Fitters, duct installers and model makers often trim thin sheet steel with one hand while the other holds the work. They need light straight snips, slim enough at the front to start a cut in a notch or a small opening. The snips must open by themselves when the hand relaxes. They must also stay shut in a pocket or drawer, and be released by the thumb of the hand that holds them.

They are used indoors and on dry sites, by sweaty or oily hands and often for an hour at a stretch. The owner must be able to take up wear with ordinary metric keys, and to have the edges reground. The tool mates with nothing else.

This is a middle-priced product, and 40,000 are wanted a year. The maker is a press shop for hand tools. It has no forge, and its labour allows one adjustment by hand on each finished tool.

| Item | Target or limit |
|---|---|
| Capacity | 0.8 mm mild steel |
| Hand force at capacity, anywhere on the edge | at most 140 N |
| Cut per stroke | at least 25 mm |
| Opening at the tips | at least 9 mm |
| Shut jaws, width 10 mm behind the tips | at most 12 mm |
| Burr, over the whole stroke | at most 0.1 mm |
| Length | at most 240 mm |
| Width over the handles, shut / open | at most 55 / 120 mm |
| Mass | at most 220 g |
| Hand force to close empty | at most 15 N |
| Hardest squeeze to survive | 250 N |
| Life | 50,000 full strokes |

## Design

**What the sheet asks of the hand**

Blades that cross at an angle shear only a short length at a time. For mild steel with a shear strength of about 320 MPa, the force is 320 × 0.8² / (2 tan 13°) = 444 N at the shallowest crossing. That is worst at the tips, 52 mm from the pivot.

A single pivot is the cheapest answer. At the full 240 mm of length, the middle of the hand would sit about 149 mm behind it, and the squeeze would be 444 × 52 / 149 = 155 N before spring and friction. That is over the limit, so the tool needs a second lever.

**Two levers in 210 mm**

The front blade and the right handle form one rigid frame. The left handle turns on a rivet 28.5 mm behind the pivot bolt. A pin 20 mm behind that rivet drives the tail of the rear blade, about 48 mm from the bolt. With the hand 90 mm behind the rivet, the tips need 444 × 52 / 48.3 × 19.9 / 90.5 = 105 N.

The pin and the tail swing about different centres, so the distance from bolt to pin changes by 2.7 mm over the stroke. A third plain round joint would lock. A separate link would cure that, but it adds a piece and a joint. I use a slot in the tail and a 10 mm roller on the pin.

Thirty degrees at the handle open the jaws by 12.2 degrees. The lever's heel meets the right handle to end closing, and a spur on its hub ends opening.

**Plates in layers**

With no forge, the blades and handles are blanked from strip 3.42 mm thick. The front blade lies in front, with both handles in the next layer, where their heels can meet. If the front blade and right handle were one flat blank, the handle would lie in front of the lever and the heels would miss.

They are therefore two plates of 42CrMo4, lapped and copper brazed. The lap is a strip only 6 to 8 mm wide beside the lever's boss, which leaves little room for rivets. I estimate about 40 MPa in the braze at 250 N, still to be tested. The pair is hardened after brazing.

The rear blade lies behind the front one, then steps back 5.2 mm to pass behind the lever. Its bends have an inside radius of 8.6 mm, 2.5 times the plate. It is made of O1 tool steel in a progressive die, with a broached slot.

**Edges that grip and stay together**

Each edge is an arc of 400 mm radius. The crossing angle then runs only from 16 degrees at the throat to 13 at the tips, and friction of tan 8° = 0.14 holds the sheet. Each edge has a 1 mm land with 2 degrees of rake, below a 45 degree bevel. Both edges are hardened to 56 HRC. On the front blade the hard zone goes right through, so regrinding does not lose it.

Cutting pushes the blades apart. Tightening the bolt against that would add friction that the spring must beat. Instead the rear jaw is made leaning 2 degrees toward the front one, from 16 mm ahead of the bolt, and is sprung back as the jaws shut. Its tail rides on the lever rivet's head and takes the moment.

**What 250 N does inside**

At 90 mm, the hardest squeeze puts 250 × 90.5 / 18.3 = 1,240 N on the roller with the jaws open.

- The drive pin's 5.5 mm tenon sees 1,240 × 3.05 / 16.3 = 232 MPa. Cold-headed C10C, which yields at about 400 MPa, takes that, and stays soft enough to peen.
- The rear blade sees 1,240 × 45.7 / 160, about 350 MPa, beside the bolt's bore.
- Line contact between roller and slot reaches about 1,700 MPa. The roller is case-hardened and ground, and the blade is hard throughout.
- Shut on something hard, the points take 250 × 90.5 / 19.9 × 48.3 / 52 = 1,056 N. Points 1.1 mm thick and 1.5 mm wide would see about 1,550 MPa and might chip. These are 2.2 mm thick and 2.5 mm wide. They see most about 4 mm behind the tip, where the section modulus is 5.25 mm³: 1,056 × 4 / 5.25 = 805 MPa, against a strength of about 2,000 MPa at 56 HRC.

**Opening and latching**

A torsion spring of 1.6 mm wire hangs between the grips. Shut, it pushes its ends apart with about 18 N, 41 mm from the lever's rivet. That is 8 N at the hand. The wire sees 18 × 29 / 0.40 = 1,300 MPa, or about 1,470 with the coil's curvature, against a tensile strength of about 2,000 MPa. One end hooks through the right handle, and the other is an eye on a stud.

The latch turns on the lever and drops a lug behind a tooth of the right handle. The spring's pull tends to turn the lug further in. Four disc springs hold the latch where the thumb leaves it. Its ridge, lug and peg all lie along one direction, so it is pressed from iron powder and sintered.

**Setting and bought parts**

The one hand adjustment is the bolt's lock nut, set for 0.04 mm between the blades. The ground journal ends 0.5 mm inside the rear blade, so wear can be taken up with a 4 mm key and a 10 mm spanner. Nut, washers, disc springs and the grooved stud are stock parts. Bolt and rivets are cold-headed. The grips are soft PVC, moulded over the handles.

**Order of assembly**

1. Braze the frame, drill, harden, grind and blacken it; mould both grips.
2. Peen the drive pin into the lever over its roller.
3. Rivet the lever to the front blade from behind.
4. Fit disc springs and latch, and peen the latch's rivet from the front.
5. Grease, and lay the rear blade over the roller.
6. Fit washers, bolt and nut, and set the cut.
7. Hook in the spring and drive its stud.

**Check against the brief**

| Target | Verdict |
|---|---|
| 0.8 mm steel, at most 140 N | To be tested: 105 N plus 8 N for the spring at the tips, before friction |
| Cut of 25 mm | To be tested: about 26 mm in layout, since the open edges first touch 0.8 mm sheet about 26 mm from the bolt. If oily sheet slips forward by over 1 mm, the edges need serrating |
| Tips open 9 mm | Met: 2 × 52 × sin 6.1° less 0.9 mm of overlap is 10.2 mm |
| Jaws within 12 mm | Met: about 11 mm |
| Burr at most 0.1 mm | Missed at the tips |
| Length 240 mm | Met: 210 mm |
| Width 55 / 120 mm | Met: 47.5 / 104 mm |
| Mass 220 g | Met: 180 g |
| Close empty, 15 N | To be tested: 8 N before friction, which may add at most 7 N; the leaning jaw's share must be worked out first |
| Survive 250 N | To be tested, at the braze and at the tips; the lever rivet's tenon, also bent by the roller's offset, must still be calculated |
| 50,000 strokes | To be tested; I estimate 100,000 for the spring |
| Opens by itself | To be tested, greased: friction must stay below the spring's 8 N at the hand, also with the further lean |
| Holds shut, thumb release | Met in layout: the lug catches by about 2 mm and clears by about 1 mm; thumb effort to be tested |
| Wear and regrinding | To be tested: the journal leaves 0.5 mm of take-up, but after 0.04 mm the tail bears on the rivet's head and the rear blade tilts, which adds friction. The ride needs a way to adjust it, since more clearance there would let the tips part. The hard edges can lose about 0.4 mm each before the tips stop crossing |
| Sweaty or oily hands, an hour at a stretch | Not shown: sweat can rust the bright rear blade, and oil can harden soft PVC. A rust protection and an oil-resistant grade must be chosen, then tried in the hand |
| Middle price | Not costed: dies, brazing, hardening and peening must be priced at 40,000 a year |

The burr is the price of slim jaws. In 0.8 mm steel I expect the blades to part by 0.2 to 0.35 mm over the last 7 mm. Before release the rear jaw must lean further, as far as trial cuts show, though the added rubbing works against the spring. The model doesn't have this change yet: its rear jaw still leans 2 degrees. A full squeeze on something hard at the points puts over 1 kN on them, and their hard edges may still chip. A splinter could reach an eye, so before release the points must be shown to survive the 250 N squeeze.

The rear jaw's pressure on the front one also resists the spring, so dry joints may stop the tool reopening. The unhardened rivet and pin need the same grease. Finally, the lever has 0.4 mm of end play so that unground plates never bind, and its handle can rock by 1 to 2 degrees.

design.py (build123d, millimetres) builds the pieces and their assembly, and ends with product, the parts list, where each made piece names the folder of its shop programs. Its other words: bodies: what moves as one, the first standing still; joins: how the copies of a body hold; joints: a tree, each at 0 in the pose drawn; after: joints that move first; holds_by: the pair that keeps a setting, or hand, or load; flexible: thin and springy; stops: copies that meet at the end of a range; loops: pins that close a linkage; springs: their two ends; order: each copy with the way it comes from, and how far; show: about six seconds of the product at work; stands: false if it is held, hung or bolted down; set: formed after fitting; along: threaded on before the wire is fixed; yearly: how many are made in a year; spec: the ratings, loads, sizes and flows of such a product.

FILE: design.py
"""Compound-lever straight snips, shut and latched.

The plates are laid out in XY about the pivot bolt, tips toward +Y, front toward +Z.
"""
from math import asin, atan2, cos, degrees, dist, hypot, radians, sin, tan

from build123d import *


# Plates
PLATE = 3.42  # 10 gauge cold-rolled strip
GRIND = 0.2  # taken off the inner faces of the blades
BLADE_GAP = 0.04  # at the bolt and at the tail's ride, set by the nut
BOLT_BORE, BOLT_PLAY = 8, 0.05  # in both blades
PLAY, LEVER_GAP = 0.12, 0.2  # on the rivets; at each face of the lever, which stays as rolled and hardened
SEAT, SEAT_SINK = 6.5, 9.3  # for the lever rivet's tenon, in the front blade
PEEN_DEEP = 0.2  # peened ends lie under the plates' faces
CORNER_R, SMALL_R = 1.7, 0.5

# Jaws, each with its metal to the left of its edge
TIP, THROAT = 52, 18.5
TIP_LAP, THROAT_LAP, CROWN_R = 0.45, 2.6, 400  # each edge passes the centre line by so much at its ends
THROAT_R, THROAT_ANGLE, RUN_OUT_R = 12, 21, 4  # the edge sweeps into the shoulder, and its bevel runs out on a tighter curve
BEVEL, TAPER, TAPER_FROM = 45, 5, 40  # the points stay thick enough for a full squeeze
LAND, RAKE = 1, 2  # under the bevel
JAW_SET, SET_AT = 2, 16  # the straight rear jaw is made leaning so many degrees toward the front one, which springs it back
BACK = [(-2, TIP), (-4.8, 43.5), (-8, 34.5), (-11.2, 22), (-11.8, 12), (-11, 0), (-10.1, -10)]
SHOULDER = [(9.7, -11), (8.6, -1), (6.3, 6.5)]

# Front blade
WAIST = [(9.7, -20), (10.1, -29), (11, -39)]
END_R, END_ANGLES = 23, (28, 8)  # an arc about the lever rivet, which clears the latch
LOBE = [(4, -56.7), (11.9, -47)]
PAD_END = -17  # the ground face ends here

# Linkage
RIVET_AT, DIMPLE_D, DIMPLE_DEEP = Vector(0, -28.5), 2.6, 1.2
RIVET_BORE, RIVET_HEAD_D, RIVET_HEAD = 8, 12, 1.2  # the lever turns on the shoulder, and the rear blade's tail rides on the head
PIN_ARM, PIN_ANGLE, SWING = 20, 10, 30
PIN_SEAT, PIN_SINK, PIN_HEAD_D, PIN_HEAD = 5.5, 7.9, 9, 1.2
ROLLER_D, ROLLER_BORE, ROLLER_LONG, ROLLER_END, SLOT_PLAY = 10, 7, 4.7, 0.1, 0.15
PIN_AT, PIN_OPEN = (RIVET_AT + Vector(0, -PIN_ARM).rotate(Axis.Z, -PIN_ANGLE - a) for a in (0, SWING))

# The rear blade's tail steps back behind the lever and is slotted for the roller
JOGGLE = GRIND + PLATE + 2 * LEVER_GAP + RIVET_HEAD
JOGGLE_FROM, JOGGLE_R, JOGGLE_ANGLE, RIDE_FROM = -9, 8.6, 31, -21.5
JOGGLE_FLAT = (JOGGLE - (2 * JOGGLE_R + PLATE) * (1 - cos(radians(JOGGLE_ANGLE)))) / sin(radians(JOGGLE_ANGLE))
SLOT_ANGLE = degrees(atan2(-PIN_AT.X, -PIN_AT.Y))
JAW_SWING = degrees(atan2(-PIN_OPEN.X, -PIN_OPEN.Y)) - SLOT_ANGLE
SLOT_FROM, SLOT_TO = PIN_OPEN.length - 0.8, PIN_AT.length + 0.3
TAIL_R, TAIL_WAIST, TAIL_HIP = 8.9, (9, -23), (10, -36)

# Grips; x is measured outward from the centre line
GRIP_OUTER = [(17.6, -54), (20.1, -63), (22, -71), (23.7, -87), (22.7, -100), (20.3, -119), (19.5, -137), (19.4, -153.5)]
GRIP_INNER = [(10.8, -153.5), (9.3, -140), (9.2, -128), (10.2, -111), (11.4, -90), (10.4, -79)]
LEFT_NECK, LEFT_MOUTH = [(7.5, -70), (4.4, -60)], [(4.1, -61.2), (18.8, -52.7)]
RIGHT_NECK, RIGHT_MOUTH = [(10.2, -70), (9, -60)], [(8.8, -62.2), (19.3, -52)]
COLLAR_THICK, COLLAR_WIDE, COLLAR_R = 2.2, 10.2, 0.9
GRIP_WALL, GRIP_THICK, GRIP_R = 2.2, 8, 3.7
LEG_NOTCH_AT, LEG_NOTCH = (-9.6, -70.9), (12.5, 8.5, -30)  # room for the spring's eye in the back of the left grip

# Handles
NECK = [(11.2, -39.7), (12.3, -44.5)]
LUG = [(8.3, -73.5), (6.5, -68.4)]  # carries the spring's hook
HEEL = [(-0.6, -63.3), (-0.6, -55)]  # the face on which the handles shut
HEEL_ROOT_X = -4.9
SIDE_X, SIDE_TOP, SIDE_GAP = 2.3, -37, 0.6  # where the handles face each other
BOSS_R = 8.5  # the lever swells round the drive pin's seat, into a hollow of the right handle
HUB_R, SPUR_R, SPUR_WIDE, STOP_ANGLE = 6.7, 9.3, 4.2, -45  # the lever's spur is the opening stop

# Latch; x runs from its rivet to the catch
LATCH_AT, LATCH_ANGLE, LATCH_R = Vector(-6.3, -55.1), -37, 0.8
LATCH_HEAD = [(0.4, 4), (-7.3, 0.2), (-6.7, -4.7), (0, -3.9), (4, -2.4), (9.5, -1.6)]
LATCH_NOSE = [(13, -2.3), (19, -2.3), (15.6, 2.5)]
LATCH_BROW, RIDGE_WIDE = [(15.4, 5.9), (8.8, 3.4), (3.2, 3)], 1.6  # carries the ridge for the thumb
RIDGE_FROM = 7.5
LATCH_THICK, RIDGE_PROUD, LATCH_THROW = 2.5, 3, 14  # face and ridge stand proud of the front blade and the collar
CATCH_FROM, CATCH_TO, CATCH_TOP, CATCH_DEEP = 12, 15.5, -0.3, 3.6  # a lug that drops behind the right handle's tooth
TOOTH_TIP, CATCH_PLAY, NOTCH_DEEP = -2.3, 0.6, 2
PEG_AT, PEG_D, PEG_HOLE = Vector(-4.4, -1.8), 2.2, 3.4  # a peg in a hole of the lever ends the throw both ways
LATCH_HOLE, LATCH_SINK, LATCH_SEAT, LATCH_SEAT_SINK, RIVET_RIM = 3.2, 4.5, 2.2, 3.6, 0.2  # a flush rivet turns in the lever and is peened in the latch
DISC_D, DISC_BORE, DISC_THICK, DISC_FREE, DISC_FITTED = 6, 3.2, 0.3, 0.45, 0.37  # a stock disc spring, one size below the DIN 2093 range
DISCS = 4  # in series they press with 90 N, with their outer rims on the flat faces of lever and latch
LATCH_GAP = DISCS * DISC_FITTED
LATCH_PLACE = Pos(LATCH_AT) * Rot(Z=LATCH_ANGLE)
PEG_HOLE_AT = LATCH_AT + PEG_AT.rotate(Axis.Z, LATCH_ANGLE - LATCH_THROW / 2)

# Fasteners
HEAD_D, HEAD_HIGH, HEAD_RIM, HEAD_FLAT = 10.5, 3.3, 0.5, 5.2  # button head as ISO 7380 M6
SOCKET, SOCKET_DEEP = 4.05, 2.1  # for a 4 mm hexagon key, ISO 2936
THREAD, PITCH, BOLT_LONG, BOLT_CHAMFER = 6, 1, 18, 0.6  # ISO M6 x 1
NUT_FLATS, NUT_HIGH, NUT_CHAMFER = 10, 5.2, 0.6  # ISO 7040 M6, which sets the blades
NUT_COLLAR_D, NUT_COLLAR, NUT_COLLAR_R = 9.4, 1.8, 0.7  # holds the nylon ring that keeps the setting
WASHER_D, WASHER_THICK = 14, 1  # DIN 988
NUT_WASHER_D, NUT_WASHER_BORE, NUT_WASHER_THICK = 12, 6.4, 1.6  # ISO 7089 M6
STUD_D, STUD_LONG, STUD_HEAD_D, STUD_HEAD = 3, 5, 5.2, 1.8  # grooved pin ISO 8746, through the spring's eye

# Spring
WIRE, COIL_R, COIL_Y = 1.6, 5.2, -93.5
HOOK_X, HOOK_Y = 9.1, -69.3
COIL_PITCH, COIL_TURNS = 1.7, 7
COIL_BACK, CRANK = 2 * COIL_PITCH, 12  # the coil begins so far behind the eye, and the left leg is cranked to it by so many degrees
HOOK_HOLE, HOOK_R, HOOK_TAIL = 2.7, 2.5, 1.5  # the right end turns back under the handle
EYE_ANGLE, EYE_GAP = 285, 0.1  # the left end is an eye of the same radius, behind the lever
PRELOAD = 45  # degrees left at the opening stop
REACH = hypot(HOOK_X, HOOK_Y - COIL_Y)
SPLAY = degrees(asin(HOOK_X / REACH) - asin(COIL_R / REACH))
COIL_ANGLE = 360 * COIL_TURNS + 180 - 2 * SPLAY
COIL_HIGH = COIL_PITCH * COIL_ANGLE / 360
HOOK_Z = -0.2  # the hook's tail, from the eye's level
EYE_AT = Vector(-HOOK_X, HOOK_Y) - Vector(HOOK_R, 0).rotate(Axis.Z, SPLAY)

# Levels, from the back of the front blade
LEVER_Z = -LEVER_GAP - PLATE
REAR_Z = 2 * GRIND - BLADE_GAP
NUT_Z = REAR_Z - PLATE - NUT_WASHER_THICK
LATCH_Z = LATCH_GAP - LEVER_GAP
EYE_Z = LEVER_Z - EYE_GAP - WIRE / 2
JOURNAL_LONG = WASHER_THICK + 2 * PLATE - REAR_Z - 0.5  # it ends inside the rear blade, so that wear can be taken up


def flip(points, side=-1):
    return [(side * x, y) for x, y in points]


def polar(centre, radius, angle):
    """The point at that radius from centre, angle degrees left of straight back."""
    return centre + Vector(0, -radius).rotate(Axis.Z, -angle)


def corners(sketch, points):
    """The vertices of a sketch nearest to those points."""
    return [sketch.vertices().sort_by_distance(Vector(p))[0] for p in points]


def across(path):
    """The plane across the start of a path, with x to its left and y up."""
    return Plane(path @ 0, x_dir=(path % 0).rotate(Axis.Z, 90), z_dir=path % 0)


def cutting_edge():
    return RadiusArc((THROAT_LAP, THROAT), (TIP_LAP, TIP), -CROWN_R)


def run_out(edge, radius, angle):
    """An arc that leaves the root of the edge backward and outward."""
    return JernArc(edge @ 0, -(edge % 0), radius, angle)


def grinding():
    """What the wheels take off a jaw: the raked land, the bevel with its run-out, and the taper of the tip."""
    edge = Pos(Z=GRIND) * cutting_edge()
    land = LAND * tan(radians(RAKE))
    bevel = land + (PLATE - LAND) / tan(radians(BEVEL))
    paths = [(edge.arc_center, degrees((edge.length + 1) / CROWN_R)), (run_out(edge, RUN_OUT_R, 90).arc_center, 90)]
    with BuildPart() as waste:
        for centre, angle in paths:
            with BuildSketch(across(edge)):
                Polygon((-1, 0), (0, 0), (land, LAND), (bevel, PLATE), (-1, PLATE), align=None)
            revolve(axis=Axis(centre, (0, 0, 1)), revolution_arc=angle)
        with Locations(Pos(0, TAPER_FROM, PLATE) * Rot(X=-TAPER)):
            Box(TIP, TIP, PLATE, align=(Align.CENTER, Align.MIN, Align.MIN))
    return waste.part


def front_outline():
    left, right = (polar(RIVET_AT, END_R, angle) for angle in END_ANGLES)
    with BuildSketch() as plan:
        with BuildLine():
            edge = cutting_edge()
            throat = run_out(edge, THROAT_R, THROAT_ANGLE)
            Line(edge @ 1, BACK[0])
            Spline(*BACK, *flip(WAIST), left)
            RadiusArc(left, right, -END_R)
            lobe = ThreePointArc(right, *LOBE)
            Spline(LOBE[-1], *WAIST[::-1], *SHOULDER, throat @ 1, tangents=(lobe % 1, -(throat % 1)))
        make_face()
        fillet(corners(plan, [left, right]), CORNER_R)
        fillet(corners(plan, [edge @ 1, BACK[0]]), SMALL_R)
    return plan.sketch


def make_front_blade():
    with BuildPart() as blade:
        extrude(front_outline(), PLATE, dir=(0, 0, 1))
        with Locations((0, PAD_END)):
            Box(TIP, TIP - PAD_END + 1, GRIND, align=(Align.CENTER, Align.MIN, Align.MIN), mode=Mode.SUBTRACT)
        Hole(BOLT_BORE / 2)
        with Locations(RIVET_AT + (0, 0, PLATE)):
            CounterSinkHole(SEAT / 2, SEAT_SINK / 2, counter_sink_angle=90)
        add(grinding(), mode=Mode.SUBTRACT)
    return blade.part


def roller_slot():
    with BuildSketch() as slot:
        with Locations(polar(Vector(), (SLOT_FROM + SLOT_TO) / 2, -SLOT_ANGLE)):
            SlotCenterToCenter(SLOT_TO - SLOT_FROM, ROLLER_D + SLOT_PLAY, rotation=90 + SLOT_ANGLE)
    return slot.sketch


def rear_outline():
    """Seen from behind."""
    tail = [polar(polar(Vector(), SLOT_TO, -SLOT_ANGLE), TAIL_R, angle) for angle in (80, 0, -90)]
    with BuildSketch() as plan:
        with BuildLine():
            edge = cutting_edge()
            throat = run_out(edge, THROAT_R, THROAT_ANGLE)
            Line(edge @ 1, BACK[0])
            eye = ThreePointArc(*tail)
            Spline(*BACK, *flip([TAIL_WAIST]), tail[0], tangents=((-0.4, -1), eye % 0))
            Spline(tail[-1], TAIL_HIP, TAIL_WAIST, *SHOULDER[1:], throat @ 1, tangents=(eye % 1, -(throat % 1)))
        make_face()
        fillet(corners(plan, [edge @ 1, BACK[0]]), SMALL_R)
        add(roller_slot(), mode=Mode.SUBTRACT)
    return plan.sketch


def make_rear_blade():
    with BuildPart() as blade:
        with BuildSketch(Plane.YZ):
            with BuildLine():
                jaw = Line((TIP + 1, PLATE / 2), (JOGGLE_FROM, PLATE / 2))
                up = JernArc(jaw @ 1, jaw % 1, JOGGLE_R + PLATE / 2, -JOGGLE_ANGLE)
                ramp = PolarLine(up @ 1, JOGGLE_FLAT, direction=up % 1)
                down = JernArc(ramp @ 1, ramp % 1, JOGGLE_R + PLATE / 2, JOGGLE_ANGLE)
                PolarLine(down @ 1, SLOT_TO, direction=down % 1)
            trace(line_width=PLATE)
        extrude(amount=TIP / 2, both=True)
        extrude(rear_outline(), 3 * PLATE, dir=(0, 0, 1), mode=Mode.INTERSECT)
        Hole(BOLT_BORE / 2)
        split(bisect_by=Plane.XY.offset(GRIND))
        with Locations((0, RIDE_FROM)):
            Box(TIP, TIP, JOGGLE + GRIND, align=(Align.CENTER, Align.MAX, Align.MIN), mode=Mode.SUBTRACT)
        add(grinding(), mode=Mode.SUBTRACT)
    return blade.part


def shank_outline(side, head):
    """The shank, one wall inside its grip, closed by the corners of head."""
    outer = flip(NECK + [(x - GRIP_WALL, y) for x, y in GRIP_OUTER], side)
    inner = flip([(x + GRIP_WALL, y) for x, y in GRIP_INNER] + LUG[:1], side)
    with BuildSketch() as plan:
        with BuildLine():
            back = Spline(outer)
            end = TangentArc(outer[-1], inner[0], tangent=back % 1)
            Spline(inner, tangents=(end % 1, (-0.7 * side, 1)))
            Polyline(*flip(LUG, side), *head, outer[0])
        make_face()
    return plan.sketch


def right_outline():
    flank = CATCH_FROM - CATCH_PLAY
    *notch, tooth = ((LATCH_PLACE * Pos(p)).position for p in [(CATCH_TO + 2.5, NOTCH_DEEP), (flank, NOTCH_DEEP), (flank, TOOTH_TIP)])
    side = [(SIDE_X + SIDE_GAP, y) for y in (PIN_AT.Y, SIDE_TOP)]
    stop = RIVET_AT + Vector(HUB_R + SIDE_GAP, 0).rotate(Axis.Z, STOP_ANGLE)
    with BuildSketch() as plan:
        add(shank_outline(1, [*notch, tooth, *HEEL, *side, stop]))
        with Locations(PIN_AT):
            Circle(BOSS_R + SIDE_GAP, mode=Mode.SUBTRACT)
        fillet(corners(plan, [LUG[1], *notch, HEEL[1], *side, NECK[0]]), CORNER_R)
        fillet(corners(plan, [tooth, HEEL[0], stop]), SMALL_R)
    return plan.sketch


def make_right_handle():
    with BuildPart() as handle:
        extrude(right_outline(), PLATE, dir=(0, 0, 1))
        with Locations((HOOK_X, HOOK_Y)):
            Hole(HOOK_HOLE / 2)
    return handle.part


def lever_outline():
    x = SIDE_X - SIDE_GAP
    heel = [(HEEL_ROOT_X, HEEL[0][1]), *HEEL, (x, PIN_AT.Y)]
    spur = Pos(RIVET_AT) * Rot(Z=STOP_ANGLE + SWING)
    with BuildSketch() as plan:
        add(shank_outline(-1, [*heel, RIVET_AT + (x, 0), polar(RIVET_AT, HUB_R, 105)]))
        with Locations(spur):
            Circle(HUB_R)
            RectangleRounded(SPUR_R, SPUR_WIDE, SMALL_R, align=Align.MIN)
        with Locations(PIN_AT):
            Circle(BOSS_R)
        fillet(corners(plan, [*heel, RIVET_AT + (x, -HUB_R), (spur * Pos(HUB_R - 1, SPUR_WIDE)).position]), CORNER_R)
        fillet(corners(plan, [(spur * Pos(HUB_R, 0)).position]), SMALL_R)
    return plan.sketch


def make_lever_handle():
    with BuildPart() as lever:
        extrude(lever_outline(), PLATE, dir=(0, 0, 1))
        with Locations(Pos(PIN_AT) * Pos(Z=PLATE)):
            CounterSinkHole(PIN_SEAT / 2, PIN_SINK / 2, counter_sink_angle=90)
        with Locations(Pos(LATCH_AT) * Rot(X=180)):
            CounterSinkHole(LATCH_HOLE / 2, LATCH_SINK / 2, counter_sink_angle=90)
        for place, size in ((RIVET_AT, RIVET_BORE), (PEG_HOLE_AT, PEG_HOLE), (EYE_AT, STUD_D)):
            with Locations(place):
                Hole(size / 2)
    return lever.part


def mouth_plane(side, mouth):
    """On the collar's face, with z pointing into the grip."""
    a, b = (Vector(p) for p in flip(mouth, side))
    return Plane((a + b) / 2, x_dir=b - a, z_dir=(b - a).rotate(Axis.Z, -90 * side))


def grip_body(side, neck, mouth):
    face = mouth_plane(side, mouth)
    with BuildPart() as grip:
        with BuildSketch():
            with BuildLine():
                outer = Spline(flip(GRIP_OUTER, side))
                end = TangentArc(outer @ 1, flip(GRIP_INNER, side)[0], tangent=outer % 1)
                inner = Spline(flip(GRIP_INNER + neck, side), tangents=(end % 1, (-0.2 * side, 1)))
                Line(inner @ 1, outer @ 0)
            make_face()
        extrude(amount=GRIP_THICK / 2, both=True)
        fillet(grip.edges().filter_by(Plane.XY).filter_by(GeomType.LINE, reverse=True), GRIP_R)
        split(bisect_by=face.offset(COLLAR_THICK / 2))
        with BuildPart() as collar:
            with BuildSketch(face):
                SlotOverall(dist(*mouth), COLLAR_WIDE)
            extrude(amount=COLLAR_THICK)
            fillet(collar.edges().filter_by(face), COLLAR_R)
    return grip.part


def make_left_grip():
    with BuildPart() as grip:
        add(grip_body(-1, LEFT_NECK, LEFT_MOUTH))
        extrude(lever_outline(), PLATE / 2, both=True, mode=Mode.SUBTRACT)
        with BuildSketch(Plane((*LEG_NOTCH_AT, -PLATE / 2))):
            SlotOverall(*LEG_NOTCH)
        extrude(amount=-GRIP_THICK, mode=Mode.SUBTRACT)
    return grip.part


def make_right_grip():
    with BuildPart() as grip:
        add(grip_body(1, RIGHT_NECK, RIGHT_MOUTH))
        extrude(right_outline(), PLATE / 2, both=True, mode=Mode.SUBTRACT)
    return grip.part


def latch_outline():
    with BuildSketch() as plan:
        with BuildLine():
            Polyline(LATCH_BROW[-1], *LATCH_HEAD, *LATCH_NOSE, LATCH_BROW[0])
            ThreePointArc(*LATCH_BROW)
        make_face()
        fillet(corners(plan, [*LATCH_HEAD, *LATCH_NOSE, LATCH_BROW[0]]), LATCH_R)
    return plan.sketch


def latch_ridge():
    with BuildSketch() as plan:
        with BuildLine():
            brow = ThreePointArc(*LATCH_BROW)
            PolarLine(brow @ 0, RIDGE_WIDE, direction=-(brow % 0))
        trace(line_width=2 * RIDGE_WIDE)
        add(latch_outline(), mode=Mode.INTERSECT)
        split(bisect_by=Plane.YZ.offset(RIDGE_FROM))
    return plan.sketch


def latch_lugs():
    """The catch and the peg."""
    with BuildSketch() as plan:
        with Locations((CATCH_FROM, CATCH_TOP)):
            RectangleRounded(CATCH_TO - CATCH_FROM, CATCH_TO, SMALL_R, align=(Align.MIN, Align.MAX))
        with Locations(PEG_AT):
            Circle(PEG_D / 2)
        add(latch_outline(), mode=Mode.INTERSECT)
    return plan.sketch


def make_latch():
    with BuildPart() as latch:
        extrude(latch_outline(), LATCH_THICK, dir=(0, 0, 1))
        extrude(latch_ridge(), PLATE + RIDGE_PROUD - LATCH_Z, dir=(0, 0, 1))
        extrude(latch_lugs(), CATCH_DEEP, dir=(0, 0, -1))
        with Locations((0, 0, LATCH_THICK)):
            CounterSinkHole(LATCH_SEAT / 2, LATCH_SEAT_SINK / 2, counter_sink_angle=90)
    return latch.part


def turned(*runs):
    """Revolved from runs of (r, z) points."""
    with BuildPart() as part:
        with BuildSketch(Plane.XZ):
            Polygon(*sum(runs, []), align=None)
        revolve(axis=Axis.Z)
    return part.part


def tenon(seat, sink, thick=PLATE):
    """From the shoulder at z = 0 down through a plate, peened into a countersink."""
    return [(seat / 2, 0), (seat / 2, (sink - seat) / 2 - thick), (sink / 2 - PEEN_DEEP, PEEN_DEEP - thick), (0, PEEN_DEEP - thick)]


def flat_head(head_d, head, bore, long):
    """A flat head, and the shank that runs in bore, down to the shoulder."""
    return [(0, long + head), (head_d / 2, long + head), (head_d / 2, long), ((bore - PLAY) / 2, long), ((bore - PLAY) / 2, 0)]


def sunk_head(sink, bore, top):
    """A flush head that bears in its countersink, and the shank down to the shoulder."""
    rim, shank = sink / 2 - RIVET_RIM, (bore - PLAY) / 2
    return [(0, top), (rim, top), (rim, top - RIVET_RIM), (shank, top - sink / 2 + shank), (shank, 0)]


# Each rivet as its body and its tenon
LEVER_RIVET = (flat_head(RIVET_HEAD_D, RIVET_HEAD, RIVET_BORE, PLATE + 2 * LEVER_GAP),
               [*tenon(SEAT, SEAT_SINK)[:-1], (DIMPLE_D / 2, PEEN_DEEP - PLATE), (0, DIMPLE_DEEP - PLATE)])
DRIVE_PIN = flat_head(PIN_HEAD_D, PIN_HEAD, ROLLER_BORE, ROLLER_LONG + 2 * ROLLER_END), tenon(PIN_SEAT, PIN_SINK)
LATCH_RIVET = sunk_head(LATCH_SINK, LATCH_HOLE, LATCH_GAP + PLATE), tenon(LATCH_SEAT, LATCH_SEAT_SINK, LATCH_THICK)


def make_lever_rivet():
    return turned(*LEVER_RIVET)


def make_drive_pin():
    return turned(*DRIVE_PIN)


def make_latch_rivet():
    return turned(*LATCH_RIVET)


def dome():
    return RadiusArc((HEAD_D / 2, HEAD_RIM), (HEAD_FLAT / 2, HEAD_HIGH), -HEAD_D / 2)

def make_pivot_bolt():
    journal = (BOLT_BORE - BOLT_PLAY) / 2
    with BuildPart() as bolt:
        with BuildSketch(Plane.XZ):
            with BuildLine():
                crown = dome()
                Polyline(crown @ 1, (0, HEAD_HIGH), (0, -BOLT_LONG), (THREAD / 2, -BOLT_LONG), (THREAD / 2, -JOURNAL_LONG),
                         (journal, -JOURNAL_LONG), (journal, 0), (HEAD_D / 2, 0), crown @ 0)
            make_face()
        revolve(axis=Axis.Z)
        chamfer(bolt.edges().sort_by(Axis.Z)[0], BOLT_CHAMFER)
        with BuildSketch(Plane.XY.offset(HEAD_HIGH)):
            RegularPolygon(SOCKET / 2, 6, major_radius=False)
        extrude(amount=-SOCKET_DEEP, mode=Mode.SUBTRACT)
    return bolt.part


def ring(outside, bore, thick):
    with BuildPart() as washer:
        with BuildSketch():
            Circle(outside / 2)
        extrude(amount=thick)
        Hole(bore / 2)
    return washer.part


def make_washer():
    return ring(WASHER_D, BOLT_BORE, WASHER_THICK)


def make_nut_washer():
    return ring(NUT_WASHER_D, NUT_WASHER_BORE, NUT_WASHER_THICK)

def make_roller():
    return ring(ROLLER_D, ROLLER_BORE, ROLLER_LONG)


def make_spring_washer():
    """At its free height, so that the two discs of a pair stand into each other."""
    return turned([(DISC_D / 2, 0), (DISC_D / 2, DISC_THICK), (DISC_BORE / 2, DISC_FREE), (DISC_BORE / 2, DISC_FREE - DISC_THICK)])


def make_spring_stud():
    """The three ridges that grip in its drilled hole are left out"""
    with BuildPart() as stud:
        with BuildSketch(Plane.XZ):
            with BuildLine():
                head = TangentArc((0, STUD_HEAD), (STUD_HEAD_D / 2, 0), tangent=(1, 0))
                Polyline(head @ 1, (STUD_D / 2, 0), (STUD_D / 2, -STUD_LONG), (0, -STUD_LONG), head @ 0)
            make_face()
        revolve(axis=Axis.Z)
    return stud.part


def make_lock_nut():
    flat, corner = NUT_FLATS / 2, NUT_FLATS / 2 / cos(radians(30)) + BOLT_PLAY
    with BuildPart() as nut:
        with BuildSketch():
            RegularPolygon(flat, 6, major_radius=False)
        extrude(amount=NUT_HIGH)
        add(turned([(0, 0), (flat, 0), (corner, NUT_CHAMFER), (corner, NUT_HIGH - NUT_CHAMFER), (flat, NUT_HIGH), (0, NUT_HIGH)]), mode=Mode.INTERSECT)
        with BuildSketch(Plane.XY.offset(NUT_HIGH)):
            Circle(NUT_COLLAR_D / 2)
        extrude(amount=NUT_COLLAR)
        fillet(nut.edges().sort_by(Axis.Z)[-1], NUT_COLLAR_R)
        Hole(THREAD / 2)
    return nut.part


def make_spring():
    """The left leg ends in an eye behind the lever; the right one passes in front of its handle and hooks back through it."""
    coil = Pos(Z=-COIL_BACK) * Rot(Z=180 + SPLAY) * Helix(COIL_PITCH, COIL_HIGH, COIL_R)
    left, right = Vector(-HOOK_X, HOOK_Y - COIL_Y, -COIL_BACK), Vector(HOOK_X, HOOK_Y - COIL_Y, COIL_HIGH - COIL_BACK)
    eye = Vector(left.X, left.Y)
    with BuildPart() as spring:
        with BuildLine() as legs:
            blends = [Spline(coil @ end, coil @ end + (knee - coil @ end) / 10, tangents=(coil % end * side, knee - coil @ end))
                      for end, side, knee in ((0, -1, left), (1, 1, right))]
            middle, slant = (coil @ 0 + eye) / 2, blends[0] % 1 * COIL_BACK / tan(radians(CRANK)) + (0, 0, COIL_BACK)
            FilletPolyline(blends[0] @ 1, middle - slant / 2, middle + slant / 2, eye, radius=HOOK_R)
            JernArc(eye, blends[0] % 1, HOOK_R, EYE_ANGLE)
            under = Vector(right.X, right.Y, HOOK_Z)
            FilletPolyline(blends[1] @ 1, right, under, under - blends[1] % 1 * (HOOK_R + HOOK_TAIL), radius=HOOK_R)
        wire = Wire([*legs.edges(), *(coil.trim(n / COIL_TURNS, (n + 1) / COIL_TURNS) for n in range(COIL_TURNS))])
        with BuildSketch(Plane(wire @ 0, z_dir=wire % 0)):
            Circle(WIRE / 2)
        sweep(path=wire)
    return spring.part


POSE = Pos(Z=158) * Rot(X=90)


def at(point, z=0):
    """A point of the layout in the product's frame."""
    return tuple((POSE * Pos(Vector(point)) * Pos(Z=z)).position)


if __name__ == "__main__":
    assembly = Compound(children=[
        POSE * make_front_blade(),  # Front blade
        POSE * Pos(Z=-PLATE) * make_right_handle(),  # Right handle
        POSE * Pos(Z=REAR_Z) * Rot(Y=180) * make_rear_blade(),  # Rear blade
        POSE * Pos(Z=LEVER_Z) * make_lever_handle(),  # Lever handle
        POSE * Pos(Z=PLATE + WASHER_THICK) * Rot(Z=30) * make_pivot_bolt(),  # Pivot bolt
        POSE * Pos(Z=PLATE) * make_washer(),  # Washer
        POSE * Pos(Z=NUT_Z) * make_nut_washer(),  # Nut washer
        POSE * Pos(Z=NUT_Z) * Rot(Y=180) * make_lock_nut(),  # Lock nut
        POSE * Pos(RIVET_AT) * Rot(Y=180) * make_lever_rivet(),  # Lever rivet
        POSE * Pos(PIN_AT) * Pos(Z=LEVER_Z) * Rot(Y=180) * make_drive_pin(),  # Drive pin
        POSE * Pos(PIN_AT) * Pos(Z=LEVER_Z - ROLLER_END) * Rot(Y=180) * make_roller(),  # Roller
        POSE * LATCH_PLACE * Pos(Z=LATCH_Z) * make_latch(),  # Latch
        POSE * LATCH_PLACE * Pos(Z=LATCH_Z) * Rot(Y=180) * make_latch_rivet(),  # Latch rivet
        *[POSE * LATCH_PLACE * Pos(Z=(n + n % 2) * DISC_FITTED - LEVER_GAP) * Rot(Y=180 * n) * make_spring_washer() for n in range(DISCS)],  # Spring washer
        POSE * Pos(Z=LEVER_Z + PLATE / 2) * make_left_grip(),  # Left grip
        POSE * Pos(Z=-PLATE / 2) * make_right_grip(),  # Right grip
        POSE * Pos(0, COIL_Y, EYE_Z) * make_spring(),  # Spring
        POSE * Pos(EYE_AT) * Pos(Z=LEVER_Z - WIRE - 2 * EYE_GAP) * Rot(Y=180) * make_spring_stud(),  # Spring stud
    ])

FRONT, BEHIND, BELOW = [0, -1, 0], [0, 1, 0], [0, 0, -1]
CR_MO, RIVET_STEEL = "alloy steel 42CrMo4", "cold-heading steel C10C"
GRIP_PLASTIC = "PVC"  # the soft, plasticised kind
BLACK, RED = "blackened steel", "#e8403a plastic"
PALM = Vector(GRIP_OUTER[-3])
STACK = [f"Spring washer-{n + 1}" for n in range(DISCS)]
product = {
    "name": "Compound-lever straight snips",
    "yearly": 40000,
    "pieces": {
        "Front blade": {"folder": "front_blade", "material": CR_MO, "finish": BLACK},
        "Rear blade": {"folder": "rear_blade", "material": "tool steel O1", "finish": "bright steel"},
        "Right handle": {"folder": "right_handle", "material": CR_MO, "finish": BLACK},
        "Lever handle": {"folder": "lever_handle", "material": "steel C45", "finish": BLACK},
        "Pivot bolt": {"folder": "pivot_bolt", "material": "bolt steel 23MnB4", "finish": "zinc steel",
                       "threads": [{"male": True, "d": THREAD, "pitch": PITCH, "from": [0, 0, -BOLT_LONG], "to": [0, 0, -JOURNAL_LONG - PITCH]}]},
        "Washer": {"bought": "shim ring 8 x 14 x 1, steel, DIN 988", "material": "steel strip, cold rolled", "finish": "zinc steel", "grams": 0.8},
        "Nut washer": {"bought": "ISO7089 M6"},
        "Lock nut": {"bought": "ISO7040 M6"},
        "Lever rivet": {"folder": "lever_rivet", "material": RIVET_STEEL, "finish": BLACK, "set": True},
        "Drive pin": {"folder": "drive_pin", "material": RIVET_STEEL, "finish": BLACK, "set": True},
        "Roller": {"folder": "roller", "material": "case-hardening steel 16MnCr5", "finish": BLACK},
        "Latch": {"folder": "latch", "material": "sintered steel", "finish": BLACK},
        "Latch rivet": {"folder": "latch_rivet", "material": RIVET_STEEL, "finish": BLACK, "set": True},
        "Spring washer": {"bought": "disc spring 6 x 3.2 x 0.3, 0.45 high, 119 N", "material": "spring steel", "finish": BLACK, "grams": 0.05,
                          "flexible": True},
        "Left grip": {"folder": "left_grip", "material": GRIP_PLASTIC, "finish": RED},
        "Right grip": {"folder": "right_grip", "material": GRIP_PLASTIC, "finish": RED},
        "Spring": {"folder": "spring", "material": "spring steel", "finish": BLACK, "flexible": True},  # stress-relieved music wire
        "Spring stud": {"bought": "grooved pin 3 x 5, round head, steel, ISO 8746", "material": "mild steel", "finish": "zinc steel", "grams": 0.4},
    },
    "bodies": {
        "frame": ["Front blade-1", "Right handle-1", "Right grip-1", "Lever rivet-1"],
        "lever": ["Lever handle-1", "Drive pin-1", *STACK, "Left grip-1", "Spring stud-1"],
        "jaw": ["Rear blade-1", "Pivot bolt-1", "Washer-1", "Nut washer-1", "Lock nut-1"],
        "roller": ["Roller-1"],
        "latch": ["Latch-1", "Latch rivet-1"],
    },
    "joins": [
        # Copper foil over the whole lap, melted in the furnace before the two plates are hardened
        ["Right handle-1", "Front blade-1", "braze"],
        ["Lever rivet-1", "Front blade-1", "stake"],
        ["Drive pin-1", "Lever handle-1", "stake"],
        ["Latch rivet-1", "Latch-1", "stake"],
        ["Spring stud-1", "Lever handle-1", "press"],
        ["Left grip-1", "Lever handle-1", "overmould"],
        ["Right grip-1", "Right handle-1", "overmould"],
    ],
    "joints": [
        {"name": "open", "type": "hinge", "on": "frame", "moves": "lever", "at": at(RIVET_AT), "axis": BEHIND, "range": [0, SWING],
         "after": {"latch": LATCH_THROW}},
        {"name": "jaw", "type": "hinge", "on": "frame", "moves": "jaw", "at": at((0, 0)), "axis": BEHIND, "range": [0, JAW_SWING]},
        {"name": "roller", "type": "hinge", "on": "lever", "moves": "roller", "at": at(PIN_AT), "axis": BEHIND},
        {"name": "latch", "type": "hinge", "on": "lever", "moves": "latch", "at": at(LATCH_AT), "axis": BEHIND, "range": [0, LATCH_THROW],
         "holds_by": [STACK[-1], "Latch-1"]},
    ],
    "loops": [{"between": ["jaw", "roller"], "type": "slot", "at": at(PIN_AT, REAR_Z - JOGGLE - PLATE / 2), "axis": BEHIND,
               "along": [sin(radians(SLOT_ANGLE)), 0, cos(radians(SLOT_ANGLE))]}],
    "stops": [
        *[{"joint": "open", "at": angle, "between": ["Lever handle-1", "Right handle-1"]} for angle in (0, SWING)],
        *[{"joint": "latch", "at": angle, "between": ["Latch-1", "Lever handle-1"]} for angle in (0, LATCH_THROW)],
    ],
    "springs": [{"copy": "Spring-1", "from": ["frame", at((HOOK_X, HOOK_Y), -PLATE / 2)], "to": ["lever", at(EYE_AT, EYE_Z)]}],
    "order": [
        {"put": ["Front blade-1"]},
        {"put": ["Right handle-1"], "from": BEHIND, "travel": 10},
        {"put": ["Right grip-1"], "from": BELOW, "travel": 110},  # not pushed on but moulded round the shank
        {"group": "lever", "steps": [
            {"put": ["Lever handle-1"]},
            {"put": ["Left grip-1"], "from": BELOW, "travel": 110},  # not pushed on but moulded round the shank
            {"put": ["Roller-1"], "from": BEHIND, "travel": 10},
            {"put": ["Drive pin-1"], "from": BEHIND, "travel": 15},
        ]},
        {"put": ["@lever"], "from": BEHIND, "travel": 20},
        {"put": ["Lever rivet-1"], "from": BEHIND, "travel": 15},
        *[{"put": [copy], "from": FRONT, "travel": 15} for copy in (*STACK, "Latch-1")],
        {"put": ["Latch rivet-1"], "from": BEHIND, "travel": 15},  # it passes beside the roller, and is peened from the front
        {"put": ["Rear blade-1"], "from": BEHIND, "travel": 15},  # pivots, roller and ride are greased
        {"put": ["Washer-1"], "from": FRONT, "travel": 10},
        {"put": ["Pivot bolt-1"], "from": FRONT, "travel": 25},
        *[{"put": [copy], "from": BEHIND, "travel": 15} for copy in ("Nut washer-1", "Lock nut-1")],
        {"put": ["Spring-1"], "from": BELOW, "travel": 30},  # its hook is threaded through the right handle and its eye sprung over the hole
        {"put": ["Spring stud-1"], "from": BEHIND, "travel": 10},
    ],
    "show": [
        {"move": {"latch": LATCH_THROW}, "seconds": 0.6},
        *[{"move": {"open": angle}, "seconds": 1.2} for angle in (SWING, 0, SWING, 0)],
        {"move": {"latch": 0}, "seconds": 0.6},
    ],
    "stands": False,
    "spec": {
        "size": [47.5, None, 210],
        "grams": 180,
        "work": [{"drive": "open", "by": "hand", "out": "jaw", "travel": 12, "newtons": 26000}],  # N mm; 0.8 mild steel takes 440 N, out to the tips
        "loads": [{"on": "Left grip-1", "newtons": 250, "way": [1, 0, 0], "at": at((-PALM.X, PALM.Y), LEVER_Z / 2)}],  # the hand's squeeze
    },
}
